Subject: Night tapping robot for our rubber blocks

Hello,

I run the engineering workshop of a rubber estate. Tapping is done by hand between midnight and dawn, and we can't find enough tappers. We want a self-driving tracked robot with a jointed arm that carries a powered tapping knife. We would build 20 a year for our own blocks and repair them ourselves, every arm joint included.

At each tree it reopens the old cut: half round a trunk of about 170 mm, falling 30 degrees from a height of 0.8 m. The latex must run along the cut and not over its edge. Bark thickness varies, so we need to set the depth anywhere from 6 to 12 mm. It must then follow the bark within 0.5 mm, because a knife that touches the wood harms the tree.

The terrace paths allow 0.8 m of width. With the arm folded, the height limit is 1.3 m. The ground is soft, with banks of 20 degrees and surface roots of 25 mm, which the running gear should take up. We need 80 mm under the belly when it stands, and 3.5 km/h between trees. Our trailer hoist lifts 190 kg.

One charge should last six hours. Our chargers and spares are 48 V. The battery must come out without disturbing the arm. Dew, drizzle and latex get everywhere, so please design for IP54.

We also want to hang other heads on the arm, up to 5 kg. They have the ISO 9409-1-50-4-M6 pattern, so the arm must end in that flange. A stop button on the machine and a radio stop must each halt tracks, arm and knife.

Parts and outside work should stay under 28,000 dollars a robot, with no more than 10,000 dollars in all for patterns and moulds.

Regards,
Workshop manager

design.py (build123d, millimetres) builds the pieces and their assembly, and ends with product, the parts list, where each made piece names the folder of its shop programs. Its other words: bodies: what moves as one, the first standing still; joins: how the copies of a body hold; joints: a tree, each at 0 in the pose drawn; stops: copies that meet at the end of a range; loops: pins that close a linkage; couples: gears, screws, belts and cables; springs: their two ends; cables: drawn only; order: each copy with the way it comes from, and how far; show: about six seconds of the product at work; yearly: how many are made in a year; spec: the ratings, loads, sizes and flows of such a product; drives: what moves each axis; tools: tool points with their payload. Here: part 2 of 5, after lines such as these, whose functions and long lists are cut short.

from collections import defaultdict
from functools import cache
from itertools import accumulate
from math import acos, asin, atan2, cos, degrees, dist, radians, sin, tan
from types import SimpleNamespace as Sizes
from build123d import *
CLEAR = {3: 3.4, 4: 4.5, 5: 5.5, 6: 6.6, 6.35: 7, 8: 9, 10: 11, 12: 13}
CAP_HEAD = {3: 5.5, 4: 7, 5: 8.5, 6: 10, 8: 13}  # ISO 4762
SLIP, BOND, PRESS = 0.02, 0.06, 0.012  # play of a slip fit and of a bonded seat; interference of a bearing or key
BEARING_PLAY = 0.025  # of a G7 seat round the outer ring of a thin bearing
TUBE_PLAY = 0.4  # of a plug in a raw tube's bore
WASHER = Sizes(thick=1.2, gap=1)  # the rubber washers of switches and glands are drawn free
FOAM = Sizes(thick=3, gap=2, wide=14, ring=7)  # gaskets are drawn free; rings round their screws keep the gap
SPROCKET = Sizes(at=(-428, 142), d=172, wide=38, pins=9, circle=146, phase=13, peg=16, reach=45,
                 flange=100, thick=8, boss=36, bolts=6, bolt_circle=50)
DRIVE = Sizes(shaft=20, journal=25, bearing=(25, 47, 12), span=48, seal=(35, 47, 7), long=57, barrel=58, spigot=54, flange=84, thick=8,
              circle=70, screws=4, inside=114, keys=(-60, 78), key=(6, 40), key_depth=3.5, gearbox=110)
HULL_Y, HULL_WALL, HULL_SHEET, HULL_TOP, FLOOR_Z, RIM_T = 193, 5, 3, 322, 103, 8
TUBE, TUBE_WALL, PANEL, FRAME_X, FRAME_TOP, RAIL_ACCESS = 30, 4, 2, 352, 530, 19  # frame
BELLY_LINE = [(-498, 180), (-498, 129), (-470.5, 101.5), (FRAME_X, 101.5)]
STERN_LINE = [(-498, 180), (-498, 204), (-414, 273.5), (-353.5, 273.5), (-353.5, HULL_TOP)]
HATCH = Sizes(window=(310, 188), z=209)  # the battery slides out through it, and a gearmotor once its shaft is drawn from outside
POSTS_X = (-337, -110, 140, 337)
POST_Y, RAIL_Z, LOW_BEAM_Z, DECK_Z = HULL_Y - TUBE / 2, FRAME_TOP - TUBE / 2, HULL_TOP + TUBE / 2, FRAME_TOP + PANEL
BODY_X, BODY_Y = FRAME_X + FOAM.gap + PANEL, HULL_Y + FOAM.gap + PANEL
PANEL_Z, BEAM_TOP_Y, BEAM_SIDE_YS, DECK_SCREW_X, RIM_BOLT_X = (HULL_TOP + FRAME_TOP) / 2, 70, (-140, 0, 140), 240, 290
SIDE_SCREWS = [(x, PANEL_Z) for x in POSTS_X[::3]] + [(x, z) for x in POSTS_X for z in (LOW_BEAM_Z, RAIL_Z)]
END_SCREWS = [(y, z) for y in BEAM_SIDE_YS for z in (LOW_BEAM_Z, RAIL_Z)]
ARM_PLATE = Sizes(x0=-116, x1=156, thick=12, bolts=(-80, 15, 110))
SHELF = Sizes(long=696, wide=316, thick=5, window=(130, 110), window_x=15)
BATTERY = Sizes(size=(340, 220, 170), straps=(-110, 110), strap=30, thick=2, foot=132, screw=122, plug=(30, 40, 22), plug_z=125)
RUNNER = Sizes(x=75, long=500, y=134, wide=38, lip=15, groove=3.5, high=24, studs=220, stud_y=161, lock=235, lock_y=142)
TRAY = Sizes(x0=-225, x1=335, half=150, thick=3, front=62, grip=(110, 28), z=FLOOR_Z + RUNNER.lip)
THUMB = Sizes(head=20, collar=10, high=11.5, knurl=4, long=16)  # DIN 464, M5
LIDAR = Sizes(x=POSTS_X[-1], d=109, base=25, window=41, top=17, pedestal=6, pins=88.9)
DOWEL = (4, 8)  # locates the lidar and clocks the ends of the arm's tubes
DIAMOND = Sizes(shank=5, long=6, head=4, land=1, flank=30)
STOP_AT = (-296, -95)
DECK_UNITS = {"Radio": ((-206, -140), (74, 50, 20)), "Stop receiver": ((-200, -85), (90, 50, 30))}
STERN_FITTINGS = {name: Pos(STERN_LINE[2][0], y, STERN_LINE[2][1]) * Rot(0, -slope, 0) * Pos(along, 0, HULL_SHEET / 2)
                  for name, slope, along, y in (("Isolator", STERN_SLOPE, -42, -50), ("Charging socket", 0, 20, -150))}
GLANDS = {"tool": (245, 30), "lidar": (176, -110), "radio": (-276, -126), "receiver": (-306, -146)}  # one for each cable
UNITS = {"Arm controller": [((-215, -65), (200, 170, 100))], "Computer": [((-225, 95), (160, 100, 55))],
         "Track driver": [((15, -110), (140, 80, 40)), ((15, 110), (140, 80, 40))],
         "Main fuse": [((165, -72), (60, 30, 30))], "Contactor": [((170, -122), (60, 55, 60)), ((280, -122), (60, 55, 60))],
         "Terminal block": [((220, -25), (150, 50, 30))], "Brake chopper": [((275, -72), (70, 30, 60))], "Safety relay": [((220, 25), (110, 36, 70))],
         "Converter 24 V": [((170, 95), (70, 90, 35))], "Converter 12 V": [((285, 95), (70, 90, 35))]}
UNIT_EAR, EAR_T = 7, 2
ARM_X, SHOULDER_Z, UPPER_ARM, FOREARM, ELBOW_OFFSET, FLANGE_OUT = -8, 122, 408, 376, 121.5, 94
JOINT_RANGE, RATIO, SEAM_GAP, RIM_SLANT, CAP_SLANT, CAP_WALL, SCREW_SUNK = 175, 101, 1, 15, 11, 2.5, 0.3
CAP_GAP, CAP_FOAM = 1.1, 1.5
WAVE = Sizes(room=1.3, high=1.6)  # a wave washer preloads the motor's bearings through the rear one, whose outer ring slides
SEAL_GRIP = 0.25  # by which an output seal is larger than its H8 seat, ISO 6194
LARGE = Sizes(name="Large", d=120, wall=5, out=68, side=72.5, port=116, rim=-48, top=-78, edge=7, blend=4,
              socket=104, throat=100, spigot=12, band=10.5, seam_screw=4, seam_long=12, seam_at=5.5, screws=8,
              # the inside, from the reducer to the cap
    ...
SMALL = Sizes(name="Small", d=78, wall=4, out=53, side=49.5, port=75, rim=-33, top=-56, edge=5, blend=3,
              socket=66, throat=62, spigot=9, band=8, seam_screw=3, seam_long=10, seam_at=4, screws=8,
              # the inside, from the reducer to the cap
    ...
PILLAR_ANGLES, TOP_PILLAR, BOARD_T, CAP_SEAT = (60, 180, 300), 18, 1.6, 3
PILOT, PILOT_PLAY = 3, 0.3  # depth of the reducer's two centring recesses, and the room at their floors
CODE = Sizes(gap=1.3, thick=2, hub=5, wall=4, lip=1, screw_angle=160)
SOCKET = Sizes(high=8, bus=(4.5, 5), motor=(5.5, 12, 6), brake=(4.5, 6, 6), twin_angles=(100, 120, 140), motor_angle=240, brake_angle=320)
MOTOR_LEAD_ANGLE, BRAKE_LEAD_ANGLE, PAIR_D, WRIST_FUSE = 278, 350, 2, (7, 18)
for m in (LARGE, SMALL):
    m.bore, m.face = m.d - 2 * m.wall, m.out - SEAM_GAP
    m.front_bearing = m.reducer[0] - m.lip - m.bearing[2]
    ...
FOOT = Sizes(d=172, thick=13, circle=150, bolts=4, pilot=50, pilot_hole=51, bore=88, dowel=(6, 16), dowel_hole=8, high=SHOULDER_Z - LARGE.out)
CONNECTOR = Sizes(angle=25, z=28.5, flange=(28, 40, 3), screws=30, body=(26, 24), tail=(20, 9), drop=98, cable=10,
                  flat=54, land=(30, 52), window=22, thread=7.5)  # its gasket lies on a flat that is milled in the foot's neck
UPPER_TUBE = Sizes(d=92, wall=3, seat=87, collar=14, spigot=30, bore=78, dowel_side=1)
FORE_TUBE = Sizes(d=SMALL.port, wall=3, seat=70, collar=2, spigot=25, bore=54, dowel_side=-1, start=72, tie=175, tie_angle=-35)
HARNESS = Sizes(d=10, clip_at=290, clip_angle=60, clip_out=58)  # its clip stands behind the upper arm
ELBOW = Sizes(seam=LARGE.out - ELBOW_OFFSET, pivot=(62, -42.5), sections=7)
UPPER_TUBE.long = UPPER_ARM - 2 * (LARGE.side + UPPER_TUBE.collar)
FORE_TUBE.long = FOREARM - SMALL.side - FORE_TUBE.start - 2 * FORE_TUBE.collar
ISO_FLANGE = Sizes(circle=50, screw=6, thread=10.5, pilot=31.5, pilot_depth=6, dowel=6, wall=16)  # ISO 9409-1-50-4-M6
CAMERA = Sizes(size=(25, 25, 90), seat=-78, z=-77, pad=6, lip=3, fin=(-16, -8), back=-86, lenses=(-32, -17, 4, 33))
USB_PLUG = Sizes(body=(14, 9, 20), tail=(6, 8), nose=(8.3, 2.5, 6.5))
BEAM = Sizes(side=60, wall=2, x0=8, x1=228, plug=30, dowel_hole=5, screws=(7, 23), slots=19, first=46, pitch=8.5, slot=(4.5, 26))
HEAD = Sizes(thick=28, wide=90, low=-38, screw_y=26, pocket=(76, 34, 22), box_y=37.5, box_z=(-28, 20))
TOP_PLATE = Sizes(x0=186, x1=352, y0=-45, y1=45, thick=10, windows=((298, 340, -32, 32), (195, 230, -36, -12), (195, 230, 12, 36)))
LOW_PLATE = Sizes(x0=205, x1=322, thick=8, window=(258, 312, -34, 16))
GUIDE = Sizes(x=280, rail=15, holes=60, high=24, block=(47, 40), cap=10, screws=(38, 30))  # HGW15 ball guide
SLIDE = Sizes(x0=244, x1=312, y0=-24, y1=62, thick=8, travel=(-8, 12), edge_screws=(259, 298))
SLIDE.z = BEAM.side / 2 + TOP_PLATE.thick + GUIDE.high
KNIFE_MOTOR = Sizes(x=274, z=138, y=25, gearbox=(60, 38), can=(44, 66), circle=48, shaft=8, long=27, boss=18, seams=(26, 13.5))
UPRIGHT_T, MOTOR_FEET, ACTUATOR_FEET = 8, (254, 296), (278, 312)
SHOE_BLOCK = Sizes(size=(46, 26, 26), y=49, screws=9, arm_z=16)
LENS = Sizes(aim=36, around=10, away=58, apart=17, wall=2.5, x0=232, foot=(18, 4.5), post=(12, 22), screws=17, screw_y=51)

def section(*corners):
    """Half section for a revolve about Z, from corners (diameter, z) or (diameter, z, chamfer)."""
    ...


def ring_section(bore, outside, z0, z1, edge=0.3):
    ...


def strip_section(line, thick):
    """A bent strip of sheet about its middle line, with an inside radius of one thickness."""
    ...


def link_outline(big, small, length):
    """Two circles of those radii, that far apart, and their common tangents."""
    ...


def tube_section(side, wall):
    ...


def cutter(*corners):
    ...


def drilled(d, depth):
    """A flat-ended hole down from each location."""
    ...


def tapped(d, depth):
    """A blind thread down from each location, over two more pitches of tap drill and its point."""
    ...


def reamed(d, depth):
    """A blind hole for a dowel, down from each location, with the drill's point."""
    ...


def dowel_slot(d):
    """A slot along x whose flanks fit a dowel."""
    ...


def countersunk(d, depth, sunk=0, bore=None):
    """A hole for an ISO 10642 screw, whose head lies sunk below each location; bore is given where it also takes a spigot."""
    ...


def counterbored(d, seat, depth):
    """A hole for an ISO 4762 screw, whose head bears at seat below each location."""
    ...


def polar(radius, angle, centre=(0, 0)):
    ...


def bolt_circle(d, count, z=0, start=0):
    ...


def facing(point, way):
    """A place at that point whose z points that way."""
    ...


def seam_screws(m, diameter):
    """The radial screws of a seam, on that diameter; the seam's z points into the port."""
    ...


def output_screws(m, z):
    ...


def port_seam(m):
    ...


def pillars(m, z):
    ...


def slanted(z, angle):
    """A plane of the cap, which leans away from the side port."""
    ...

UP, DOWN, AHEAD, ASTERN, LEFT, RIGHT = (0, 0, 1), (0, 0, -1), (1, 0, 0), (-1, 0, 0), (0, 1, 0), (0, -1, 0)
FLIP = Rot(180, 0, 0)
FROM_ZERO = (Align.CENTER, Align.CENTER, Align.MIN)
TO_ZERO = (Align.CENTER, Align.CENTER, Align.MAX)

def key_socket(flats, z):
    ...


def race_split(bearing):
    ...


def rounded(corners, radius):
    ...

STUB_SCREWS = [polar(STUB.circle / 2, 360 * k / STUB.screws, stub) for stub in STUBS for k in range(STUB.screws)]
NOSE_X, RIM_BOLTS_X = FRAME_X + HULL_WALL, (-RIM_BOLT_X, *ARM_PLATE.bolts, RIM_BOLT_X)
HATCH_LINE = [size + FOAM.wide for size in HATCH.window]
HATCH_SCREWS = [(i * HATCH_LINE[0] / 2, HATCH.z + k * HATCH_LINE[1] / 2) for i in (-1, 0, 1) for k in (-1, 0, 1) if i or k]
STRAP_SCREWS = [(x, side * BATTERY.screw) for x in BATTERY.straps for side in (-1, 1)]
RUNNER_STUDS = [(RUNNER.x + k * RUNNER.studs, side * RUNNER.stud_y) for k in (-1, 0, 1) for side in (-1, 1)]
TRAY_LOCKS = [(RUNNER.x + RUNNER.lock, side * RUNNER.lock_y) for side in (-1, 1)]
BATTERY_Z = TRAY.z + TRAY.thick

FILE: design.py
@cache
def make_hull_side():
    bow = NOSE_X - HULL_SHEET / 2
    with BuildPart() as wall:
        with BuildSketch():
            Polygon(*BELLY_LINE[1:-1], (bow, BELLY_LINE[-1][1]), (bow, HULL_TOP), *STERN_LINE[:0:-1], align=None)
            offset(amount=HULL_SHEET / 2, kind=Kind.INTERSECTION)
            split(bisect_by=Plane.XZ.offset(-HULL_TOP), keep=Keep.TOP)
        extrude(amount=HULL_WALL)
        with Locations(SPROCKET.at):
            Hole(DRIVE.spigot / 2 + 0.15)
            with PolarLocations(DRIVE.circle / 2, DRIVE.screws, 45):
                Hole(CLEAR[6] / 2)
        with Locations(*STUB_SCREWS):
            Hole(CLEAR[6] / 2)
    return wall.part


@cache
def make_hull_belly():
    with BuildPart() as belly:
        extrude(strip_section(BELLY_LINE, HULL_SHEET), HULL_Y, both=True)
        with Locations(*[facing((x, FLOOR_Z, y), (0, 1, 0)) for x, y in RUNNER_STUDS]):
            drilled(5, HULL_SHEET)
    return belly.part


@cache
def make_hull_stern():
    with BuildPart() as stern:
        extrude(strip_section(STERN_LINE, HULL_SHEET), HULL_Y, both=True)
        with Locations(*[Rot(-90, 0, 0) * place for place in STERN_FITTINGS.values()]):
            drilled(22.5, HULL_SHEET)
    return stern.part


def both_sides(xs, y):
    return [(x, side * y) for x in xs for side in (-1, 1)]


@cache
def make_hull_nose():
    with BuildPart() as nose:
        with BuildSketch():
            with Locations((0, HULL_TOP)):
                Rectangle(2 * HULL_Y, HULL_TOP - FLOOR_Z + HULL_SHEET, align=(Align.CENTER, Align.MAX))
            with Locations((0, HATCH.z)):
                RectangleRounded(*HATCH.window, 3, mode=Mode.SUBTRACT)
        extrude(amount=HULL_WALL)
        with Locations(*HATCH_SCREWS):
            Hole(2)
    return nose.part


@cache
def make_hull_rim():
    with BuildPart() as rim:
        with BuildSketch():
            Rectangle(2 * FRAME_X, 2 * HULL_Y)
            RectangleRounded(2 * (FRAME_X - TUBE), 2 * (HULL_Y - TUBE), 10, mode=Mode.SUBTRACT)
        extrude(amount=RIM_T)
        with Locations(*both_sides(RIM_BOLTS_X, POST_Y)):
            Hole(4)
    return rim.part


def tube_holes(spots, way):
    """Places on the face of an upright frame tube that looks that way."""
    return [facing((way[0] * TUBE / 2, way[1] * TUBE / 2, z), (*way, 0)) for z in spots]


@cache
def make_corner_post():
    with BuildPart() as post:
        extrude(tube_section(TUBE, TUBE_WALL), FRAME_TOP - HULL_TOP)
        with Locations(*tube_holes([z - HULL_TOP for z in (LOW_BEAM_Z, PANEL_Z, RAIL_Z)], (0, 1))):
            drilled(4, TUBE_WALL)
    return post.part


@cache
def make_frame_post():
    with BuildPart() as post:
        extrude(tube_section(TUBE, TUBE_WALL), FRAME_TOP - HULL_TOP - 2 * TUBE)
    return post.part


@cache
def make_frame_rail():
    """Its bolts clamp one wall only; the holes in the other let the socket in."""
    with BuildPart() as rail:
        extrude(tube_section(TUBE, TUBE_WALL), FRAME_X - TUBE, both=True)
        for d, way in ((CLEAR[8], (0, 1)), (RAIL_ACCESS, (0, -1))):
            with Locations(*tube_holes(RIM_BOLTS_X, way)):
                drilled(d, TUBE_WALL)
        with Locations(*tube_holes((-DECK_SCREW_X, DECK_SCREW_X), (0, 1)), *tube_holes(POSTS_X[1:3], (1, 0)), *tube_holes(POSTS_X[1:3], (-1, 0))):
            drilled(4, TUBE_WALL)
    return rail.part


@cache
def make_frame_beam():
    with BuildPart() as beam:
        extrude(tube_section(TUBE, TUBE_WALL), HULL_Y - TUBE, both=True)
        with Locations(*tube_holes((-BEAM_TOP_Y, BEAM_TOP_Y), (0, 1)), *tube_holes(BEAM_SIDE_YS, (1, 0))):
            drilled(4, TUBE_WALL)
    return beam.part


def panel(size, z, screws):
    with BuildPart() as sheet:
        with BuildSketch(), Locations((0, z)):
            Rectangle(*size)
        extrude(amount=PANEL)
        with Locations(*screws):
            Hole(CLEAR[4] / 2)
    return sheet.part


def gasket(line, z, screws):
    """A foam frame about a middle line of that size."""
    with BuildPart() as frame:
        with BuildSketch(), Locations((0, z)):
            RectangleRounded(*[size + FOAM.wide for size in line], 3)
            RectangleRounded(*[size - FOAM.wide for size in line], 3, mode=Mode.SUBTRACT)
        extrude(amount=FOAM.thick)
        with Locations(*screws):
            Hole(FOAM.ring / 2)
    return frame.part


PANEL_HIGH = FRAME_TOP - HULL_TOP - 1


@cache
def make_side_panel():
    return panel((2 * BODY_X, PANEL_HIGH), PANEL_Z, SIDE_SCREWS)


@cache
def make_end_panel():
    return panel((2 * (BODY_Y - PANEL) - 1, PANEL_HIGH), PANEL_Z, END_SCREWS)


@cache
def make_battery_hatch():
    return panel([size + FOAM.wide + 2 for size in HATCH_LINE], HATCH.z, HATCH_SCREWS)


@cache
def make_side_gasket():
    return gasket((2 * POSTS_X[-1], RAIL_Z - LOW_BEAM_Z), PANEL_Z, SIDE_SCREWS)


@cache
def make_end_gasket():
    return gasket((2 * POST_Y, RAIL_Z - LOW_BEAM_Z), PANEL_Z, END_SCREWS)


@cache
def make_hatch_gasket():
    return gasket(HATCH_LINE, HATCH.z, HATCH_SCREWS)


def ears(at, size):
    return [(at[0] + side * (size[0] / 2 + UNIT_EAR), at[1]) for side in (-1, 1)]


PLATE_BOLTS = both_sides(ARM_PLATE.bolts, POST_Y)
DECK_SCREWS = both_sides((-DECK_SCREW_X, DECK_SCREW_X), POST_Y) + both_sides(POSTS_X[:1], BEAM_TOP_Y)
LIDAR_SCREWS, LIDAR_PINS = both_sides([LIDAR.x], BEAM_TOP_Y), both_sides([0], LIDAR.pins / 2)
FOOT_BOLTS = [polar(FOOT.circle / 2, 45 + 360 * k / FOOT.bolts, (ARM_X, 0)) for k in range(FOOT.bolts)]
FOOT_DOWELS = both_sides([0], FOOT.circle / 2)
CABLE_DROP = polar(CONNECTOR.drop, CONNECTOR.angle, (ARM_X, 0))
DECK_EARS = [spot for unit in DECK_UNITS.values() for spot in ears(*unit)]
SHELF_SCREWS = both_sides(POSTS_X[::3], BEAM_TOP_Y)


@cache
def make_deck():
    with BuildPart() as deck:
        with BuildSketch():
            RectangleRounded(2 * BODY_X, 2 * BODY_Y, 1)
        extrude(amount=PANEL)
        for d, spots in ((CLEAR[4], DECK_SCREWS + LIDAR_SCREWS + DECK_EARS), (CLEAR[8], PLATE_BOLTS + FOOT_BOLTS),
                         (16.3, [*GLANDS.values(), CABLE_DROP]), (22.5, [STOP_AT]), (FOOT.pilot + 4, [(ARM_X, 0)])):
            with Locations(*spots):
                Hole(d / 2)
    return deck.part


@cache
def make_arm_plate():
    with BuildPart() as plate:
        with BuildSketch(), Locations((ARM_PLATE.x0, 0)):
            RectangleRounded(ARM_PLATE.x1 - ARM_PLATE.x0, 2 * BODY_Y, 6, align=(Align.MIN, Align.CENTER))
        extrude(amount=ARM_PLATE.thick)
        with Locations((ARM_X, 0)):
            Hole(FOOT.pilot_hole / 2)
        with Locations(*FOOT_BOLTS):
            Hole(4)
        with Locations((ARM_X, 0)), Locations(*FOOT_DOWELS):
            Hole(FOOT.dowel[0] / 2)
        with Locations(CABLE_DROP):
            Hole(8)
        with Locations(*[(x, y, ARM_PLATE.thick) for x, y in PLATE_BOLTS]):
            countersunk(8, ARM_PLATE.thick)
    return plate.part


@cache
def make_shelf():
    with BuildPart() as shelf:
        with BuildSketch():
            RectangleRounded(SHELF.long, SHELF.wide, 6)
            with Locations((SHELF.window_x, 0)):
                RectangleRounded(*SHELF.window, 12, mode=Mode.SUBTRACT)
        extrude(amount=SHELF.thick)
        with Locations(*SHELF_SCREWS):
            Hole(CLEAR[4] / 2)
        with Locations(*[spot for copies in UNITS.values() for unit in copies for spot in ears(*unit)]):
            Hole(2)
    return shelf.part


@cache
def make_shelf_grommet():
    """Lines the shelf's window, where the cables pass."""
    with BuildPart() as grommet:
        for over, high in ((4, 1.5), (-0.05, -SHELF.thick - 1)):
            with BuildSketch():
                RectangleRounded(*[size + 2 * over for size in SHELF.window], 12 + over)
                RectangleRounded(*[size - 4 for size in SHELF.window], 10, mode=Mode.SUBTRACT)
            extrude(amount=high)
    return grommet.part


STRAP_Y, STRAP_Z = BATTERY.size[1] / 2 + 0.5 - BATTERY.thick / 2, BATTERY.size[2] - BATTERY.thick / 2
STRAP_HALF = [(STRAP_Y, STRAP_Z), (STRAP_Y, BATTERY.thick / 2), (BATTERY.foot, BATTERY.thick / 2)]
STRAP_LINE = [(-y, z) for y, z in STRAP_HALF[::-1]] + STRAP_HALF


@cache
def make_battery_strap():
    with BuildPart() as strap:
        extrude(strip_section(STRAP_LINE, BATTERY.thick), BATTERY.strap / 2, both=True)
        with Locations(*[facing((side * BATTERY.screw, BATTERY.thick, 0), (0, 1, 0)) for side in (-1, 1)]):
            drilled(CLEAR[5], BATTERY.thick)
    return strap.part


TRAY_LINE = [(x, TRAY.z + TRAY.thick / 2 + rise) for x, rise in ((TRAY.x0, 0), (TRAY.x1, 0), (TRAY.x1, TRAY.front))]


@cache
def make_battery_tray():
    """It has a hand hole at each end."""
    with BuildPart() as tray:
        extrude(strip_section(TRAY_LINE, TRAY.thick), TRAY.half, both=True)
        for d, spots in ((5, STRAP_SCREWS), (CLEAR[5], TRAY_LOCKS)):
            with Locations(*[facing((x, BATTERY_Z, y), (0, 1, 0)) for x, y in spots]):
                drilled(d, TRAY.thick)
        with BuildSketch(Plane((TRAY.x0 + TRAY.grip[1], TRAY.z, 0), UP, LEFT), Plane((TRAY.x1, TRAY.z + TRAY.front - TRAY.grip[1], 0), UP, AHEAD)):
            SlotOverall(*TRAY.grip)
        extrude(amount=2 * TRAY.thick, both=True, mode=Mode.SUBTRACT)
    return tray.part


RUNNER_DEEP = TRAY.half + 0.5 - RUNNER.y
RUNNER_OUTLINE = [(0, 0), (RUNNER.wide, 0), (RUNNER.wide, RUNNER.high), (0, RUNNER.high), (0, RUNNER.lip + RUNNER.groove),
                  (RUNNER_DEEP, RUNNER.lip + RUNNER.groove), (RUNNER_DEEP, RUNNER.lip), (0, RUNNER.lip)]


@cache
def make_tray_runner():
    """Alike at both ends, so that it serves left and right."""
    r = RUNNER
    with BuildPart() as runner:
        with BuildSketch(Plane.YZ):
            Polygon(*RUNNER_OUTLINE, align=None)
        extrude(amount=r.long / 2, both=True)
        with Locations((0, r.stud_y - r.y)), GridLocations(r.studs, 0, 3, 1):
            Hole(CLEAR[5] / 2)
        for d, top, depth in ((THUMB.collar + 1, r.high, r.high - r.lip), (5, r.lip, r.lip)):
            with Locations((0, r.lock_y - r.y, top)), GridLocations(2 * r.lock, 0, 2, 1):
                drilled(d, depth)
    return runner.part


@cache
def make_battery():
    long, wide, high = BATTERY.size
    with BuildPart() as pack:
        Box(long, wide, high, align=FROM_ZERO)
        fillet(pack.edges().group_by(Axis.Z)[-1], 6)
        with Locations(*[(x, 0, 0) for x in BATTERY.straps]):
            Box(BATTERY.strap + 1, wide, high, align=FROM_ZERO, mode=Mode.SUBTRACT)
        with BuildSketch(Plane.YZ), Locations((0, 0)):
            RectangleRounded(wide - 2 * BATTERY.thick, high - BATTERY.thick, 4, align=(Align.CENTER, Align.MIN))
        extrude(amount=long / 2 - 10, both=True)
        with Locations((long / 2, 0, BATTERY.plug_z)):
            Box(*BATTERY.plug, align=(Align.MIN, Align.CENTER, Align.MIN))
    return pack.part


@cache
def make_unit(size):
    """The case of a bought electrical unit, with a mounting ear at each end."""
    with BuildPart() as unit:
        Box(*size, align=FROM_ZERO)
        fillet(unit.edges().filter_by(Axis.Z), 4)
        chamfer(unit.edges().group_by(Axis.Z)[-1], 1.5)
        with BuildSketch():
            RectangleRounded(size[0] + 4 * UNIT_EAR, min(size[1], 24), 4)
        extrude(amount=EAR_T)
        with Locations(*ears((0, 0), size)):
            Hole(CLEAR[4] / 2)
    return unit.part


@cache
def make_switch(head, high):
    """A switch for a 22 mm hole in a panel whose face is z = 0."""
    with BuildPart() as switch:
        revolve(section((0, -36), (20, -36), (20, -14), (22, -14), (22, WASHER.gap), (29, WASHER.gap), (29, 7, 1), (18, 7), (18, high - 11),
                        (head, high - 11, 1), (head, high, 4), (0, high)), Axis.Z)
    return switch.part


@cache
def make_switch_nut():
    with BuildPart() as nut:
        extrude(key_socket(27, 0), 6)
        Hole(11)
    return nut.part


@cache
def make_lidar_pedestal():
    with BuildPart() as pedestal:
        with BuildSketch() as outline:
            Circle(LIDAR.d / 2 - 4)
            SlotCenterToCenter(2 * BEAM_TOP_Y, 24, rotation=90)
            fillet(outline.vertices().filter_by(lambda v: 1 < abs(v.Y) < BEAM_TOP_Y - 5), 6)
        extrude(amount=LIDAR.pedestal)
        with GridLocations(0, 2 * BEAM_TOP_Y, 1, 2):
            Hole(CLEAR[4] / 2)
        for d, spot in zip((DOWEL[0], DIAMOND.shank), LIDAR_PINS):
            with Locations(spot):
                Hole(d / 2)
        with Locations(FLIP):
            countersunk(6.35, LIDAR.pedestal)  # 1/4-20 tripod screw
    return pedestal.part


@cache
def make_lidar_base():
    with BuildPart() as base:
        revolve(section((0, 0), (LIDAR.d, 0, 2), (LIDAR.d, LIDAR.base, 0.5), (0, LIDAR.base)), Axis.Z)
        with Locations(facing((-LIDAR.d / 2 + 4, 0, LIDAR.base / 2), (-1, 0, 0))):
            Cylinder(7, 20, align=FROM_ZERO)
        with BuildSketch(Plane.XZ.offset(LIDAR.d / 2)), Locations((0, 6)):
            SlotOverall(9, 4.5)
        extrude(amount=-3, mode=Mode.SUBTRACT)
        with Locations(FLIP):
            drilled(6.35, 9)
            with GridLocations(0, LIDAR.pins, 1, 2):
                drilled(DOWEL[0] + 0.05, 5.5)
    return base.part


@cache
def make_lidar_window():
    with BuildPart() as window:
        Cylinder(LIDAR.d / 2 - 1, LIDAR.window, align=FROM_ZERO)
    return window.part


@cache
def make_lidar_top():
    with BuildPart() as top:
        Cylinder(LIDAR.d / 2, LIDAR.top, align=FROM_ZERO)
        fillet(top.edges().sort_by(Axis.Z)[-1], 6)
    return top.part


# ---------------------------------------------------------------- arm: joint modules
def tee(m, stock=0):
    """The outside of a joint housing, with stock on its three ends."""
    with BuildPart() as outside:
        with Locations((0, 0, m.face + stock)):
            Cylinder(m.d / 2, 2 * m.d, align=TO_ZERO)
        Cylinder(m.port / 2, m.side + stock, rotation=(0, 90, 0), align=FROM_ZERO)
        fillet([e for e in outside.edges() if e.geom_type not in (GeomType.LINE, GeomType.CIRCLE)], m.blend)
        split(bisect_by=slanted(m.rim - stock, RIM_SLANT))
    return outside.part


def housing_room(m, stock=0, beyond=1):
    """The room inside a housing: main bore and port, less the ring that carries the reducer."""
    bore, ring = m.bore - 2 * stock, m.case + 0.2 - 2 * stock
    inner, shoulder = m.port - 2 * m.wall, m.side - m.spigot
    with BuildPart() as room:
        revolve(section((0, m.rim - m.d / 4 - beyond), (m.bore, m.rim - m.d / 4 - beyond), (m.bore, m.ring[0]), (bore + 0.2, m.ring[0]),
                        (bore + 0.2, m.face + beyond), (0, m.face + beyond)), Axis.Z)
        with Locations(Rot(0, 90, 0)):
            add(cutter((0, 0), (inner, 0), (inner, shoulder - 12), (m.throat, shoulder - 4), (m.throat, m.side + beyond), (0, m.side + beyond)))
        revolve(section((ring, m.ring[0] + 0.5), (m.bore + 2, m.ring[0] - 0.5), (m.bore + 2, m.ring[1]), (m.bore, m.ring[1]),
                        (m.bore - 1, m.ring[1] + 1.5 * stock), (ring, m.ring[1] + stock)), Axis.Z, mode=Mode.SUBTRACT)
    return room.part


def port(m, seam):
    """The socket at a seam, which takes the spigot of the piece before, and its radial screws."""
    with Locations(seam):
        add(cutter((0, -1), (m.socket + 3, -1), (m.socket, 0.5), (m.socket, m.spigot), (0, m.spigot)), mode=Mode.SUBTRACT)
    with Locations(*[seam * place for place in seam_screws(m, m.port)]):
        countersunk(m.seam_screw, (m.port - m.socket) / 2 + 1, SCREW_SUNK)


def housing(m):
    with BuildPart() as casting:
        add(tee(m))
        add(housing_room(m), mode=Mode.SUBTRACT)
        add(cutter((0, m.face + 1), (m.seal[0] + 1.6, m.face + 1), (m.seal[0], m.face - 0.5), (m.seal[0], m.seal_seat), (0, m.seal_seat)), mode=Mode.SUBTRACT)
        port(m, port_seam(m))
        with Locations(*bolt_circle(m.reducer_circle, m.reducer_screws, m.ring[1])):
            drilled(m.seam_screw, m.ring[1] - m.ring[0] + 0.5)
    return casting.part


def cap(m):
    lip, seat, face = m.bore - 1.2, m.cap_foot - CAP_SEAT, m.rim - CAP_GAP
    with BuildPart() as outside:
        Cylinder(m.d / 2, 2 * m.d, align=TO_ZERO)
        split(bisect_by=slanted(m.top, CAP_SLANT))
        fillet(outside.faces().filter_by(GeomType.PLANE).sort_by(Axis.Z)[0].edges(), m.edge)
    with BuildPart() as room:
        Cylinder(m.d / 2 - CAP_WALL, 2 * m.d, align=TO_ZERO)
        split(bisect_by=slanted(m.top + CAP_WALL, CAP_SLANT))
        fillet(room.faces().filter_by(GeomType.PLANE).sort_by(Axis.Z)[0].edges(), m.edge - CAP_WALL)
        split(bisect_by=slanted(face - CAP_WALL, RIM_SLANT), keep=Keep.BOTTOM)
        with Locations(*pillars(m, m.cap_foot)):
            Cylinder(4.8, m.d, align=TO_ZERO, mode=Mode.SUBTRACT)
    with BuildPart() as pilot:
        Cylinder(lip / 2, 2 * m.d, align=TO_ZERO)
        split(bisect_by=slanted(m.rim + 3, RIM_SLANT), keep=Keep.BOTTOM)
        split(bisect_by=slanted(face - 1, RIM_SLANT))
    with BuildPart() as bore:
        Cylinder(lip / 2 - 1.3, 2 * m.d, align=TO_ZERO)
        split(bisect_by=slanted(face - CAP_WALL - 1, RIM_SLANT))
        with Locations(*pillars(m, m.cap_foot)):
            Cylinder(4.8, m.d, align=TO_ZERO, mode=Mode.SUBTRACT)
    with BuildPart() as shell:
        add(outside.part)
        split(bisect_by=slanted(face, RIM_SLANT), keep=Keep.BOTTOM)
        add(pilot.part)
        add([room.part, bore.part], mode=Mode.SUBTRACT)
        with Locations(*[place * FLIP for place in pillars(m, seat - m.d / 2)]):
            counterbored(3, m.d / 2, m.d / 2 + CAP_SEAT + 1)
    return shell.part


def cap_gasket(m):
    """An oval of foam on the slanted rim, drawn free."""
    stretch = round(m.bore / cos(radians(RIM_SLANT)) - m.bore, 1)
    with BuildPart() as oval:
        with BuildSketch():
            SlotCenterToCenter(stretch, m.d - 1)
            SlotCenterToCenter(stretch, m.bore, mode=Mode.SUBTRACT)
        extrude(amount=CAP_FOAM)
    return oval.part


def motor_case(m):
    """A ring on its front face centres the reducer on the motor's bearings. The front one slips into its seat, and retaining compound locates and seals it."""
    outer, _, _, shoulder = m.stator
    seat, bore, front = m.bearing[1] + BEARING_PLAY, m.bearing[1] - 3, m.reducer[0]
    pilot, tip = m.input_pilot - SLIP, front + PILOT - PILOT_PLAY
    with BuildPart() as case:
        revolve(section((m.case, m.case_end, 0.5), (m.case, m.ring[1]), (m.bore, m.ring[1], 0.3), (m.bore, front, 0.3),
                        (pilot, front), (pilot, tip, 0.3), (m.input_pilot - 6, tip), (m.input_pilot - 6, front), (bore, front),
                        (bore, front - m.lip), (seat, front - m.lip), (seat, m.front_bearing, 0.3), (outer - 4, m.front_bearing),
                        (outer - 4, shoulder), (outer, shoulder), (outer, m.case_end, 0.3)), Axis.Z)
        with Locations(*bolt_circle(m.reducer_circle, m.reducer_screws, front)):
            drilled(CLEAR[m.seam_screw], front - m.ring[1])
        with Locations(*[place * FLIP for place in pillars(m, m.case_end)]):
            tapped(3, 8.5)
    return case.part


def lead_slot(m, start):
    """A slot from that radius to the rim, into which the motor's lead is laid with its plug on."""
    with BuildSketch() as slot:
        with Locations(Rot(0, 0, MOTOR_LEAD_ANGLE) * Pos((start + m.case / 2 + m.lead_slot) / 2, 0)):
            SlotOverall(m.case / 2 + m.lead_slot - start, m.lead_slot)
    return slot.sketch


def bearing_plate(m):
    pilot, seat, bore, top = m.stator[0] - 2 * SLIP, m.bearing[1] + BEARING_PLAY, m.wave[0] - 1, m.stator[2] - 0.5
    with BuildPart() as plate:
        revolve(section((m.case, m.plate_back, 0.3), (m.case, m.case_end), (pilot, m.case_end), (pilot, top, 0.3), (seat, top, 0.3),
                        (seat, m.rear_bearing - WAVE.room), (bore, m.rear_bearing - WAVE.room), (bore, m.plate_back)), Axis.Z)
        with Locations(*pillars(m, m.case_end)):
            drilled(CLEAR[3], m.plate)
        extrude(lead_slot(m, m.lead[0] - m.lead_slot / 2), m.d, both=True, mode=Mode.SUBTRACT)
    return plate.part


def shaft_ends(m):
    """From and to of the shaft's two ends with flats: brake and encoder behind, wave generator in front."""
    return (m.shaft_back, m.plate_back), (m.reducer[1] - 4, m.face - PILOT - 1)


def motor_shaft(m):
    journal, end, (rear, front) = m.bearing[0] + PRESS, m.shaft_end - 2 * SLIP, shaft_ends(m)
    rear_shoulder, bush, bush_end = m.rear_bearing + m.bearing[2], m.bush[1] - PRESS, m.shaft_back + m.bush[2]
    with BuildPart() as shaft:
        revolve(section((m.shaft_bore, bush_end), (bush, bush_end), (bush, rear[0], 0.3),
                        (end, rear[0], 0.3), (end, rear[1]), (journal, rear[1] + 0.5), (journal, rear_shoulder),
                        (race_split(m.bearing), rear_shoulder), (m.rotor_seat - BOND, rear_shoulder + 1), (m.rotor_seat - BOND, m.front_bearing - 1),
                        (race_split(m.bearing), m.front_bearing), (journal, m.front_bearing), (journal, front[0] - 0.5), (end, front[0]),
                        (end, front[1], 0.3), (m.shaft_bore, front[1])), Axis.Z)
        for z0, z1 in (rear, front):
            with Locations((m.flats / 2 - SLIP, 0, z0)):
                Box(3, m.shaft_end, z1 - z0, align=(Align.MIN, Align.CENTER, Align.MIN), mode=Mode.SUBTRACT)
    return shaft.part


def on_flat(m, outside, z0, z1):
    """A bought disc whose bore fits the flat of the motor shaft."""
    with BuildPart() as disc:
        with BuildSketch(Plane.XY.offset(z0)):
            Circle(m.shaft_end / 2)
            with Locations((m.flats / 2, 0)):
                Rectangle(3, m.shaft_end, align=(Align.MIN, Align.CENTER), mode=Mode.SUBTRACT)
        bore = extrude(amount=z1 - z0, mode=Mode.PRIVATE)
        revolve(section((0, z0), (outside, z0), (outside, z1), (0, z1)), Axis.Z)
        add(bore, mode=Mode.SUBTRACT)
    return disc.part


def code_disc(m, seat, bore, z0, z1, hub, lip):
    """An encoder's disc from z0 to z1 with its hub to hub, and a lip of that bore between the two heights of lip."""
    screw = facing((seat / 2 + CODE.wall, 0, (z1 + hub) / 2), AHEAD)
    with BuildPart() as disc:
        revolve(section((seat, z0), (m.code, z0), (m.code, z1), (seat + 2 * CODE.wall, z1), (seat + 2 * CODE.wall, hub), (seat, hub, 0.3)), Axis.Z)
        revolve(section((bore, lip[0]), (seat + 2 * CODE.wall, lip[0]), (seat + 2 * CODE.wall, lip[1]), (bore, lip[1])), Axis.Z)
        with Locations(screw):
            drilled(3, CODE.wall + 1)
    return disc.part


def code_screws(m):
    """Where the threads in the hubs of motor encoder and output encoder begin."""
    return (facing((m.shaft_end / 2 + CODE.wall, 0, m.shaft_back + CODE.hub / 2), AHEAD),
            facing((m.tube[0] / 2 + CODE.wall, 0, m.tube_end + CODE.hub / 2), AHEAD))


def motor_encoder(m):
    face = m.shaft_back - CODE.thick
    return code_disc(m, m.shaft_end, m.tube[0] + 1.5, face, m.shaft_back, m.shaft_back + CODE.hub, (face, m.shaft_back))


def output_encoder(m):
    face = m.board_back - CODE.gap
    return code_disc(m, m.tube[0], m.tube[1], face, face - CODE.thick, m.tube_end, (m.tube_end - CODE.lip, m.tube_end))


def output_flange(m):
    """A pilot on its back centres it in the reducer's output ring."""
    spigot, pilot, top, web = m.socket - 2 * SLIP, m.output_pilot - SLIP, m.out + m.spigot, m.face + m.web
    dish = m.output_circle - CAP_HEAD[m.seam_screw] - 5
    with BuildPart() as flange:
        revolve(section((pilot, m.flange_foot, 0.3), (pilot, m.face), (spigot, m.face, 0.3), (spigot, top, 0.8), (dish, top), (m.tube_seat + 6, web),
                        (m.tube_seat, web, 0.3), (m.tube_seat, m.flange_foot, 0.3)), Axis.Z)
        with Locations(*output_screws(m, top)):
            counterbored(m.seam_screw, top - web, top - m.face)
        with Locations(*[Pos(0, 0, m.out) * place for place in seam_screws(m, spigot)]):
            tapped(m.seam_screw, 7.5)
    return flange.part


def sleeve(bore, outside, z0, z1):
    with BuildPart() as tube:
        revolve(section((bore, z0), (outside, z0), (outside, z1), (bore, z1)), Axis.Z)
    return tube.part


TUBE_COLLAR = 1.5


def centre_tube(m):
    """Pressed into the output flange up to its collar; its far end runs in the bush of the motor shaft."""
    journal, seat, web = m.tube[0] - 2 * SLIP, m.tube_seat + 0.03, m.face + m.web
    with BuildPart() as tube:
        revolve(section((m.tube[1], m.tube_end), (journal, m.tube_end, 0.3), (journal, m.flange_foot - 0.5), (seat, m.flange_foot + 0.5), (seat, web),
                        (m.tube_seat + 3, web), (m.tube_seat + 3, web + TUBE_COLLAR, 0.3), (m.tube[1], web + TUBE_COLLAR)), Axis.Z)
    return tube.part


def band(m):
    """Stretched over the screws of a seam; drawn at its free bore."""
    return sleeve(round(0.99 * m.port, 1), m.d - 1, 0, m.band)


def sockets(m):
    """The sockets on a drive board: piece, radius, angle, the way its pins run, and their number, pitch and hole. The twins are plus, minus and CAN."""
    twins = [(f"{m.name} power socket", (2, m.plug[1], m.plug_hole))] * 2 + [("Bus socket", (4, 2.5, 0.8))]
    return [*[(piece, m.twins_at, angle, 0, pins) for (piece, pins), angle in zip(twins, SOCKET.twin_angles)],
            ("Motor socket", m.motor_at, SOCKET.motor_angle, 90, (3, 3.8, 1.5)), ("Brake socket", m.twins_at, SOCKET.brake_angle, 90, (2, 2.5, 0.9))]


def board(m):
    with BuildPart() as laminate:
        Cylinder(m.board / 2, BOARD_T, align=FROM_ZERO)
        Hole(m.board_hole / 2)
        with Locations(*[Pos(*polar(m.pillar_circle / 2, -a)) for a in PILLAR_ANGLES]):
            Hole(1.6)
        for _, radius, angle, row, (count, pitch, hole) in sockets(m):
            with Locations(Rot(0, 0, -angle) * Pos(radius, 0) * Rot(0, 0, row)), GridLocations(pitch, 0, count, 1):
                Hole(hole / 2)
    return laminate.part


def flexspline(m):
    """The fixed part of the reducer: hat, flexible cup and the outer ring of its crossed roller bearing."""
    (z0, z1), hat, end = m.reducer, m.reducer[0] + PILOT, m.face - PILOT
    with BuildPart() as fixed:
        revolve(section((m.flex - 1, hat), (m.input_pilot, hat), (m.input_pilot, z0, 0.3), (m.bore, z0, 0.3), (m.bore, z1, 0.3), (m.output + 0.1, z1),
                        (m.output + 0.1, hat + 1), (m.flex, hat + 1), (m.flex, end), (m.flex - 1, end)), Axis.Z)
        with Locations(*bolt_circle(m.reducer_circle, m.reducer_screws)):
            Hole(CLEAR[m.seam_screw] / 2)
    return fixed.part


OUTPUT_THREAD = 9


def rigid_ring(m):
    """The reducer's output: toothed ring and the inner ring of its crossed roller bearing."""
    with BuildPart() as ring:
        revolve(ring_section(m.flex + 0.1, m.output, m.reducer[0] + PILOT + 1.1, m.face), Axis.Z)
        add(cutter((0, m.face), (m.output_pilot + 0.6, m.face), (m.output_pilot, m.face - 0.3), (m.output_pilot, m.face - PILOT), (0, m.face - PILOT)), mode=Mode.SUBTRACT)
        with Locations(*output_screws(m, m.face)):
            drilled(m.seam_screw, OUTPUT_THREAD)
    return ring.part


def brake(m):
    outside, long, flange = m.brake
    back, room = m.plate_back - long, m.plate_back - flange - 1
    with BuildPart() as magnet:
        revolve(section((m.shaft_end + 2, m.plate_back), (m.case, m.plate_back), (m.case, m.pillar_foot), (outside, m.pillar_foot), (outside, back, 0.5),
                        (m.shaft_end + 2, back), (m.shaft_end + 2, room - 3.2), (outside - 5, room - 3.2), (outside - 5, room + 0.2),
                        (m.shaft_end + 2, room + 0.2)), Axis.Z)
        with Locations(*pillars(m, 0)):
            Hole(CLEAR[3] / 2)
        extrude(lead_slot(m, outside / 2 + 0.1), m.d, both=True, mode=Mode.SUBTRACT)
    return magnet.part


def seal(m):
    """It is pressed down to the shoulder of its seat, and is drawn free."""
    outside, z0, z1 = m.seal[0] + SEAL_GRIP, m.seal_seat, m.seal_seat + m.seal[1]
    with BuildPart() as lip:
        revolve(section((m.output, z1 - 1), (m.output + 3, z0), (outside, z0, 0.3), (outside, z1), (m.output, z1)), Axis.Z)
    return lip.part


MODULE_UNITS = {
    "flexspline": flexspline, "rigid ring": rigid_ring, "brake": brake, "seal": seal, "motor encoder": motor_encoder, "output encoder": output_encoder,
    "wave generator": lambda m: on_flat(m, m.flex - 1.1, *shaft_ends(m)[1]),
    "stator": lambda m: sleeve(m.stator[1], m.stator[0] - BOND, *m.stator[2:]),
    "rotor": lambda m: sleeve(m.rotor_seat, m.stator[1] - 1, m.stator[2] + 2, m.stator[3] - 2),
    "brake disc": lambda m: on_flat(m, m.brake[0] - 6, m.pillar_foot - 4, m.pillar_foot - 1),
    "tube bush": lambda m: sleeve(*m.bush[:2], m.shaft_back, m.shaft_back + m.bush[2]),
    "tube liner": lambda m: sleeve(m.tube[1] - 1.2, m.tube[1] - 0.2, m.tube_end - CODE.lip - 1, m.face + m.web + TUBE_COLLAR + 1),
}


@cache
def make_large_unit(name):
    return MODULE_UNITS[name](LARGE)


@cache
def make_small_unit(name):
    return MODULE_UNITS[name](SMALL)


@cache
def make_large_housing():
    return housing(LARGE)


@cache
def make_small_housing():
    return housing(SMALL)


@cache
def make_large_cap():
    return cap(LARGE)


@cache
def make_small_cap():
    return cap(SMALL)


@cache
def make_large_cap_gasket():
    return cap_gasket(LARGE)


@cache
def make_small_cap_gasket():
    return cap_gasket(SMALL)


@cache
def make_large_motor_case():
    return motor_case(LARGE)


@cache
def make_small_motor_case():
    return motor_case(SMALL)


@cache
def make_large_bearing_plate():
    return bearing_plate(LARGE)


@cache
def make_small_bearing_plate():
    return bearing_plate(SMALL)


@cache
def make_large_motor_shaft():
    return motor_shaft(LARGE)


@cache
def make_small_motor_shaft():
    return motor_shaft(SMALL)


@cache
def make_large_output_flange():
    return output_flange(LARGE)


@cache
def make_small_output_flange():
    return output_flange(SMALL)


@cache
def make_large_centre_tube():
    return centre_tube(LARGE)


@cache
def make_small_centre_tube():
    return centre_tube(SMALL)


@cache
def make_large_band():
    return band(LARGE)


@cache
def make_small_band():
    return band(SMALL)


@cache
def make_large_board():
    return board(LARGE)


@cache
def make_small_board():
    return board(SMALL)


# ---------------------------------------------------------------- arm: foot, links and flange
FOOT_SEAM = Pos(0, 0, FOOT.high) * FLIP
ELBOW_SEAM = Pos(0, 0, ELBOW.seam)
FOREARM_SEAM = Pos(FORE_TUBE.start, 0, 0) * Rot(0, -90, 0)
CONNECTOR_SEAT = Rot(0, 0, CONNECTOR.angle) * Pos(CONNECTOR.flat, 0, CONNECTOR.z) * Rot(0, 90, 0)
CONNECTOR_SCREWS, PLUG_FOOT = both_sides([0], CONNECTOR.screws / 2), CONNECTOR.z - CONNECTOR.body[0] / 2

@cache
def make_foot():
    neck, c = LARGE.port, CONNECTOR
    with BuildPart() as foot:
        revolve(section((FOOT.pilot - 10, -4), (FOOT.pilot, -4, 0.5), (FOOT.pilot, 0), (FOOT.d, 0, 0.5), (FOOT.d, FOOT.thick, 2),
                        (neck, FOOT.thick, 8), (neck, FOOT.high), (FOOT.bore, FOOT.high), (FOOT.bore, FOOT.thick), (FOOT.pilot - 10, FOOT.thick, 1)), Axis.Z)
        port(LARGE, FOOT_SEAM)
        with Locations(*bolt_circle(FOOT.circle, FOOT.bolts, FOOT.thick, 45)):
            drilled(CLEAR[8], FOOT.thick)
        with Locations(Pos(*FOOT_DOWELS[0]) * FLIP):
            reamed(FOOT.dowel[0], FOOT.dowel_hole)
        extrude(Pos(*FOOT_DOWELS[1]) * Rot(0, 0, 90) * dowel_slot(FOOT.dowel[0]), FOOT.dowel_hole, mode=Mode.SUBTRACT)
        for size, corner, depth in ((c.land, 6, FOOT.d / 2 - c.flat), ((c.window, c.window), 5.5, FOOT.bore / 2 - c.flat - 3)):
            with BuildSketch(CONNECTOR_SEAT):
                RectangleRounded(*size, corner)
            extrude(amount=depth, mode=Mode.SUBTRACT)
        with Locations(CONNECTOR_SEAT), Locations(*CONNECTOR_SCREWS):
            tapped(3, c.thread)
    return foot.part


def connector_flange():
    with BuildSketch() as flange:
        RectangleRounded(*CONNECTOR.flange[:2], 4)
        with Locations(*CONNECTOR_SCREWS):
            Circle(CLEAR[3] / 2, mode=Mode.SUBTRACT)
    return flange.sketch


@cache
def make_foot_connector():
    """A bulkhead socket, with the angled plug of the arm's cable on it; z counts from the foot's flat."""
    c, (tail, deep) = CONNECTOR, CONNECTOR.tail
    with BuildPart() as plug:
        extrude(Pos(0, 0, WASHER.gap) * connector_flange(), c.flange[2])
        with BuildSketch(Plane.XY.offset(WASHER.gap)):
            RectangleRounded(*c.body, 3)
        extrude(amount=c.drop + c.cable - c.flat - WASHER.gap)
        chamfer(plug.edges().group_by(Axis.Z)[-1], 2)
        with BuildSketch(Plane.XY.offset(WASHER.gap)):
            RectangleRounded(tail, tail, 5)
        extrude(amount=-deep - WASHER.gap)
    return plug.part


@cache
def make_connector_gasket():
    with BuildPart() as gasket:
        with BuildSketch():
            add(connector_flange())
            RectangleRounded(CONNECTOR.window, CONNECTOR.window, 5.5, mode=Mode.SUBTRACT)
        extrude(amount=WASHER.thick)
    return gasket.part


@cache
def make_cable_boot():
    """Seals the arm's cable in its plate, and reaches up to the plug."""
    top, low = PLUG_FOOT - 1, -ARM_PLATE.thick - PANEL - 1
    with BuildPart() as boot:
        revolve(section((CONNECTOR.cable, low), (16.2, low, 1), (16.2, 0), (22, 0), (22, 3), (17, top), (CONNECTOR.cable, top)), Axis.Z)
    return boot.part


def tube_dowel(tube, radius):
    """The place, on that radius, of the dowel that clocks a link's end in its tube."""
    return facing((0, tube.dowel_side * radius, -tube.collar - tube.spigot / 2), (0, tube.dowel_side, 0))


def tube_end(m, tube, neck):
    """A spigot for a port, a collar, and a spigot that is bonded into a link's tube."""
    spigot, inner, back = m.socket - 2 * SLIP, tube.seat - BOND, -tube.collar - tube.spigot
    with BuildPart() as end:
        revolve(section((tube.bore, back), (inner, back, 0.8), (inner, -tube.collar), (neck, -tube.collar), (m.port, -tube.collar / 3), (m.port, 0),
                        (spigot, 0), (spigot, m.spigot - 0.2, 0.8), (tube.bore, m.spigot - 0.2, 0.5)), Axis.Z)
        with Locations(*seam_screws(m, spigot)):
            drilled(m.seam_screw, (spigot - tube.bore) / 2 + 1)
        with Locations(tube_dowel(tube, inner / 2)):
            drilled(DOWEL[0], (inner - tube.bore) / 2 + 1)
    return end.part


def link_tube(tube):
    """Faced and bored at both ends; its two dowel holes lie in one line."""
    bore, deep = tube.d - 2 * tube.wall, tube.spigot + 1
    with BuildPart() as pipe:
        revolve(section((tube.seat, 0, 0.4), (tube.d, 0), (tube.d, tube.long), (tube.seat, tube.long, 0.4), (tube.seat, tube.long - deep),
                        (bore, tube.long - deep), (bore, deep), (tube.seat, deep)), Axis.Z)
        with Locations(*[facing((0, -tube.dowel_side * tube.d / 2, z), (0, -tube.dowel_side, 0)) for z in (tube.spigot / 2, tube.long - tube.spigot / 2)]):
            drilled(DOWEL[0], tube.wall + 1)
    return pipe.part


@cache
def make_upper_arm_end():
    return tube_end(LARGE, UPPER_TUBE, UPPER_TUBE.d + 8)


@cache
def make_forearm_end():
    return tube_end(SMALL, FORE_TUBE, FORE_TUBE.d)


@cache
def make_upper_arm_tube():
    return link_tube(UPPER_TUBE)


@cache
def make_forearm_tube():
    return link_tube(FORE_TUBE)


def elbow_body(big, small, beyond=0, thinning=0):
    """A bend through round sections that fan about its inner corner, from diameter big at the elbow joint to small at the forearm."""
    pivot_x, pivot_z = ELBOW.pivot
    with BuildPart() as bend:
        for k in range(ELBOW.sections):
            turn = 90 * k / (ELBOW.sections - 1)
            share = sin(radians(turn)) ** 2
            centre = polar(pivot_x + (-pivot_z - pivot_x) * share, 180 - turn, ELBOW.pivot)
            with BuildSketch(Pos(centre[0], 0, centre[1]) * Rot(0, turn, 0)):
                Circle((big + (small - big) * share) / 2 + thinning * sin(radians(2 * turn)))
        loft()
        with BuildSketch(Plane.XY.offset(pivot_z)):
            Circle(big / 2)
        extrude(amount=ELBOW.seam - beyond - pivot_z)
        with BuildSketch(Pos(pivot_x, 0, 0) * Rot(0, 90, 0)):
            Circle(small / 2)
        extrude(amount=FORE_TUBE.start + beyond - pivot_x)
    return bend.part


def elbow_room(beyond):
    return elbow_body(LARGE.throat, SMALL.throat, beyond, thinning=2)


@cache
def make_elbow():
    with BuildPart() as elbow:
        add(elbow_body(LARGE.port, SMALL.port))
        add(elbow_room(1), mode=Mode.SUBTRACT)
        port(LARGE, ELBOW_SEAM)
        port(SMALL, FOREARM_SEAM)
    return elbow.part


@cache
def make_cable_tie():
    """Round the forearm and the harness beside it."""
    tube, cable = FORE_TUBE.d / 2, HARNESS.d / 2
    with BuildPart() as tie:
        extrude(link_outline(tube + 1, cable + 1, tube + cable), 1.5, both=True)
        with PolarLocations(tube + 2, 1, -85):
            Box(4, 6, 6)
        extrude(link_outline(tube, cable, tube + cable), 3, both=True, mode=Mode.SUBTRACT)
    return tie.part


@cache
def make_harness_clip():
    """A saddle that is bonded to the upper arm; the harness snaps into its jaw."""
    tube, cable = UPPER_TUBE.d / 2 + 0.1, HARNESS.d / 2
    with BuildPart() as clip:
        with BuildSketch():
            Circle(tube + 2.5)
            Rectangle(UPPER_TUBE.d, 30, align=(Align.MIN, Align.CENTER), mode=Mode.INTERSECT)
            Rectangle(HARNESS.clip_out, 8, align=(Align.MIN, Align.CENTER))
            Circle(tube, mode=Mode.SUBTRACT)
            with Locations((HARNESS.clip_out, 0)):
                Circle(cable + 2.5)
                Circle(cable, mode=Mode.SUBTRACT)
                Rectangle(HARNESS.d, 0.75 * HARNESS.d, align=(Align.MIN, Align.CENTER), mode=Mode.SUBTRACT)
        extrude(amount=8, both=True)
    return clip.part


FLANGE_LONG = FLANGE_OUT - SMALL.out


@cache
def make_tool_flange():
    """Its pilot and holes are blind, so that it shuts the last joint."""
    m, iso, floor, recess = SMALL, ISO_FLANGE, FLANGE_LONG - ISO_FLANGE.wall, FLANGE_LONG - ISO_FLANGE.pilot_depth
    with BuildPart() as flange:
        revolve(section((m.throat, 0), (m.port, 0), (m.port, FLANGE_LONG - 12), (m.port - 6, FLANGE_LONG), (iso.pilot, FLANGE_LONG, 0.5),
                        (iso.pilot, recess), (0, recess), (0, floor), (m.throat, floor)), Axis.Z)
        port(m, Pos())
        with Locations(*bolt_circle(iso.circle, 4, FLANGE_LONG, 45)):
            tapped(iso.screw, iso.thread)
        with Locations((iso.circle / 2, 0, FLANGE_LONG)):
            reamed(iso.dowel, 9)
    return flange.part


CAMERA_SEAT = facing((CAMERA.seat + CAMERA.pad, 0, CAMERA.z), (1, 0, 0))
CAMERA_PEG, CAMERA_PORT = SMALL.top - 12, Pos(-CAMERA.size[0] / 2, 0, CAMERA.size[2] / 2)


@cache
def make_camera_bracket():
    m, lean = SMALL, tan(radians(CAP_SLANT))
    with BuildPart() as bracket:
        with BuildSketch(slanted(m.top - 0.2, CAP_SLANT)):
            Circle(m.pillar_circle / 2 + 6)
        extrude(amount=-3)
        with BuildSketch(Plane.XZ.offset(-CAMERA.fin[0])):
            Polygon((CAMERA.seat, CAMERA.back), (18, CAMERA.back), (18, m.top - 2 - 18 * lean), (CAMERA.seat, m.top - 2), align=None)
            with Locations((-36, CAMERA.back + 14)):
                Circle(3, mode=Mode.SUBTRACT)
        extrude(amount=CAMERA.fin[0] - CAMERA.fin[1])
        with Locations((CAMERA.seat, 0, CAMERA.z + 3)):
            Box(CAMERA.pad, -2 * CAMERA.fin[0], 32, align=(Align.MIN, Align.CENTER, Align.CENTER))
        with Locations((CAMERA.seat, -CAMERA.fin[0], CAMERA.z + 3)):  # a lip squares the camera
            Box(CAMERA.lip, -CAMERA.fin[0] - CAMERA.size[1] / 2 - 0.1, 32, align=(Align.MAX, Align.MAX, Align.CENTER))
        with Locations(CAMERA_SEAT):
            countersunk(6.35, CAMERA.pad)  # 1/4-20 tripod screw
        with Locations(*pillars(m, CAMERA_PEG)):
            Cylinder(3, m.cap_foot - CAP_SEAT - CAMERA_PEG, align=FROM_ZERO)
            Hole(CLEAR[3] / 2)
    return bracket.part


@cache
def make_wrist_camera():
    high, deep, long = CAMERA.size
    with BuildPart() as camera:
        with BuildSketch(Plane.XZ), Locations((-high / 2, 0)):
            RectangleRounded(high, long, high / 2 - 1)
        extrude(amount=deep / 2, both=True)
        fillet(camera.edges().group_by(Axis.Y)[0], 4)
        with Locations(*[facing((-high / 2, deep / 2, z), LEFT) for z in CAMERA.lenses]):
            drilled(9, 1)
        with Locations(Rot(0, 90, 0)):
            drilled(6.35, 9)
        with BuildSketch(CAMERA_PORT):
            SlotOverall(*USB_PLUG.nose[:2])
        extrude(amount=-USB_PLUG.nose[2] - 0.2, mode=Mode.SUBTRACT)
    return camera.part


@cache
def make_camera_plug():
    (wide, thick, long), (tail, tail_long) = USB_PLUG.body, USB_PLUG.tail
    with BuildPart() as plug:
        with BuildSketch():
            RectangleRounded(wide, thick, 3)
        extrude(amount=long)
        chamfer(plug.edges().group_by(Axis.Z)[-1], 1)
        with Locations((0, 0, long)):
            Cone(tail / 2 + 0.4, tail / 2 - 0.4, tail_long, align=FROM_ZERO)
        with BuildSketch():
            SlotOverall(*USB_PLUG.nose[:2])
        extrude(amount=-USB_PLUG.nose[2])
    return plug.part


# ---------------------------------------------------------------- tool
BEAM_TOP, PLUG_SIDE = BEAM.side / 2, BEAM.side - 2 * BEAM.wall - TUBE_PLAY
ROOT_SCREWS = [BEAM.x0 + along for along in BEAM.screws]
NECK_SCREWS = [BEAM.x1 - along for along in BEAM.screws]
HEAD_SCREWS = both_sides([BEAM.x1 + HEAD.thick / 2], HEAD.screw_y)
RAIL_SCREWS = both_sides([GUIDE.x], GUIDE.holes / 2)
CARRIAGE_SCREWS = both_sides([GUIDE.x + side * GUIDE.screws[0] / 2 for side in (-1, 1)], GUIDE.screws[1] / 2)
BOX_SCREWS = [facing((BEAM.x1, y, z), ASTERN) for z, y in both_sides(HEAD.box_z, HEAD.box_y)]
beside_knife = lambda out, other: [(KNIFE_MOTOR.x + side * out, other) for side in (-1, 1)]
BLOCK_SCREWS, BRACKET_SCREWS = beside_knife(SHOE_BLOCK.screws, SHOE_BLOCK.y), beside_knife(LENS.screws, LENS.screw_y)
UPRIGHT_Y = KNIFE_MOTOR.y + UPRIGHT_T / 2
SLIDE_TOP, LOW_Z, ROOT_SEAT = SLIDE.z + SLIDE.thick, HEAD.low - LOW_PLATE.thick, 11
BLOCK_TOP, ARM_FACE = SLIDE_TOP + SHOE_BLOCK.size[2], SLIDE.y1 + UPRIGHT_T
# The feed arm hangs on two rows of screws, in the slide plate and in the shoe block
EDGE_SCREWS, FACE_SCREWS = [(x, SLIDE.z + SLIDE.thick / 2) for x in SLIDE.edge_screws], beside_knife(SHOE_BLOCK.screws, SLIDE_TOP + SHOE_BLOCK.arm_z)
ALONG = Rot(0, 90, 0)


def above_and_below(xs, z):
    return [end * Pos(x, 0, z) for end in (Pos(), FLIP) for x in xs]


@cache
def make_beam_root():
    iso, tip = ISO_FLANGE, BEAM.x0 + BEAM.plug
    with BuildPart() as root:
        with BuildSketch(Plane.YZ):
            RectangleRounded(BEAM.side, BEAM.side, 6)
        extrude(amount=BEAM.x0)
        with BuildSketch(Plane.YZ.offset(BEAM.x0)):
            RectangleRounded(PLUG_SIDE, PLUG_SIDE, 4)
        extrude(amount=BEAM.plug)
        Cylinder((iso.pilot - 2 * SLIP) / 2, 4, rotation=(0, -90, 0), align=FROM_ZERO)
        Cylinder(10, 2 * tip, rotation=(0, 90, 0), mode=Mode.SUBTRACT)
        with Locations(*[ALONG * place for place in bolt_circle(iso.circle, 4, tip, 45)]):
            counterbored(iso.screw, tip - ROOT_SEAT, tip)
        extrude(ALONG * Pos(iso.circle / 2, 0) * dowel_slot(iso.dowel), BEAM.dowel_hole, mode=Mode.SUBTRACT)
        with Locations(*above_and_below(ROOT_SCREWS, PLUG_SIDE / 2)):
            tapped(5, 11.5)
    return root.part


@cache
def make_beam():
    with BuildPart() as beam:
        with BuildSketch(Plane.YZ.offset(BEAM.x0)):
            add(tube_section(BEAM.side, BEAM.wall))
        extrude(amount=BEAM.x1 - BEAM.x0)
        with BuildSketch(Plane.XZ), Locations(*[(BEAM.first + k * BEAM.pitch, 0) for k in range(BEAM.slots)]):
            SlotOverall(*BEAM.slot[::-1], rotation=90)
        extrude(amount=BEAM.side, both=True, mode=Mode.SUBTRACT)
        with Locations(*[(x, 0) for x in ROOT_SCREWS + NECK_SCREWS]):
            Hole(CLEAR[5] / 2)
    return beam.part


@cache
def make_head_block():
    with BuildPart() as block:
        with Locations((BEAM.x1, 0, HEAD.low)):
            Box(HEAD.thick, HEAD.wide, BEAM_TOP - HEAD.low, align=(Align.MIN, Align.CENTER, Align.MIN))
        with BuildSketch(Plane.YZ.offset(BEAM.x1)):
            RectangleRounded(PLUG_SIDE, PLUG_SIDE, 4)
        extrude(amount=-BEAM.plug)
        with BuildSketch(Plane.YZ.offset(BEAM.x1 + HEAD.thick)), Locations((0, (BEAM_TOP + HEAD.low) / 2)):
            RectangleRounded(*HEAD.pocket[:2], 6)
        extrude(amount=-HEAD.pocket[2], mode=Mode.SUBTRACT)
        Cylinder(12, 4 * BEAM.x1, rotation=(0, 90, 0), mode=Mode.SUBTRACT)
        with Locations(*above_and_below(NECK_SCREWS, PLUG_SIDE / 2)):
            tapped(5, 11.5)
        with Locations(*[(x, y, BEAM_TOP) for x, y in HEAD_SCREWS], *[Pos(x, y, HEAD.low) * FLIP for x, y in HEAD_SCREWS]):
            tapped(5, 12)
        with Locations(*BOX_SCREWS):
            drilled(CLEAR[5], HEAD.thick)
    return block.part


def oblong(x0, x1, y0, y1):
    return rounded([(x0, y0), (x1, y0), (x1, y1), (x0, y1)], 3)


@cache
def make_top_plate():
    p = TOP_PLATE
    with BuildPart() as plate:
        extrude(oblong(p.x0, p.x1, p.y0, p.y1), p.thick)
        for window in p.windows:
            extrude(oblong(*window), p.thick, mode=Mode.SUBTRACT)
        with Locations(*[(x, 0, p.thick) for x in NECK_SCREWS], *[(x, y, p.thick) for x, y in HEAD_SCREWS]):
            countersunk(5, p.thick)
        with Locations(*RAIL_SCREWS):
            Hole(2)
    return plate.part


@cache
def make_bottom_plate():
    p = LOW_PLATE
    with BuildPart() as plate:
        extrude(oblong(p.x0, p.x1, -HEAD.wide / 2, HEAD.wide / 2), p.thick)
        extrude(oblong(*p.window), p.thick, mode=Mode.SUBTRACT)
        with Locations(*HEAD_SCREWS):
            Hole(CLEAR[5] / 2)
        with Locations(*[(x, UPRIGHT_Y, p.thick) for x in ACTUATOR_FEET]):
            countersunk(4, p.thick)
    return plate.part


@cache
def make_slide_plate():
    p = SLIDE
    with BuildPart() as plate:
        extrude(oblong(p.x0, p.x1, p.y0, p.y1), p.thick)
        with Locations(*CARRIAGE_SCREWS):
            Hole(CLEAR[5] / 2)
        with Locations(*[Pos(x, UPRIGHT_Y) * FLIP for x in MOTOR_FEET], *[Pos(*spot) * FLIP for spot in BLOCK_SCREWS]):
            countersunk(4, p.thick)
        with Locations(*[facing((x, p.y1, p.thick / 2), (0, 1, 0)) for x in p.edge_screws]):
            tapped(4, 9)
    return plate.part
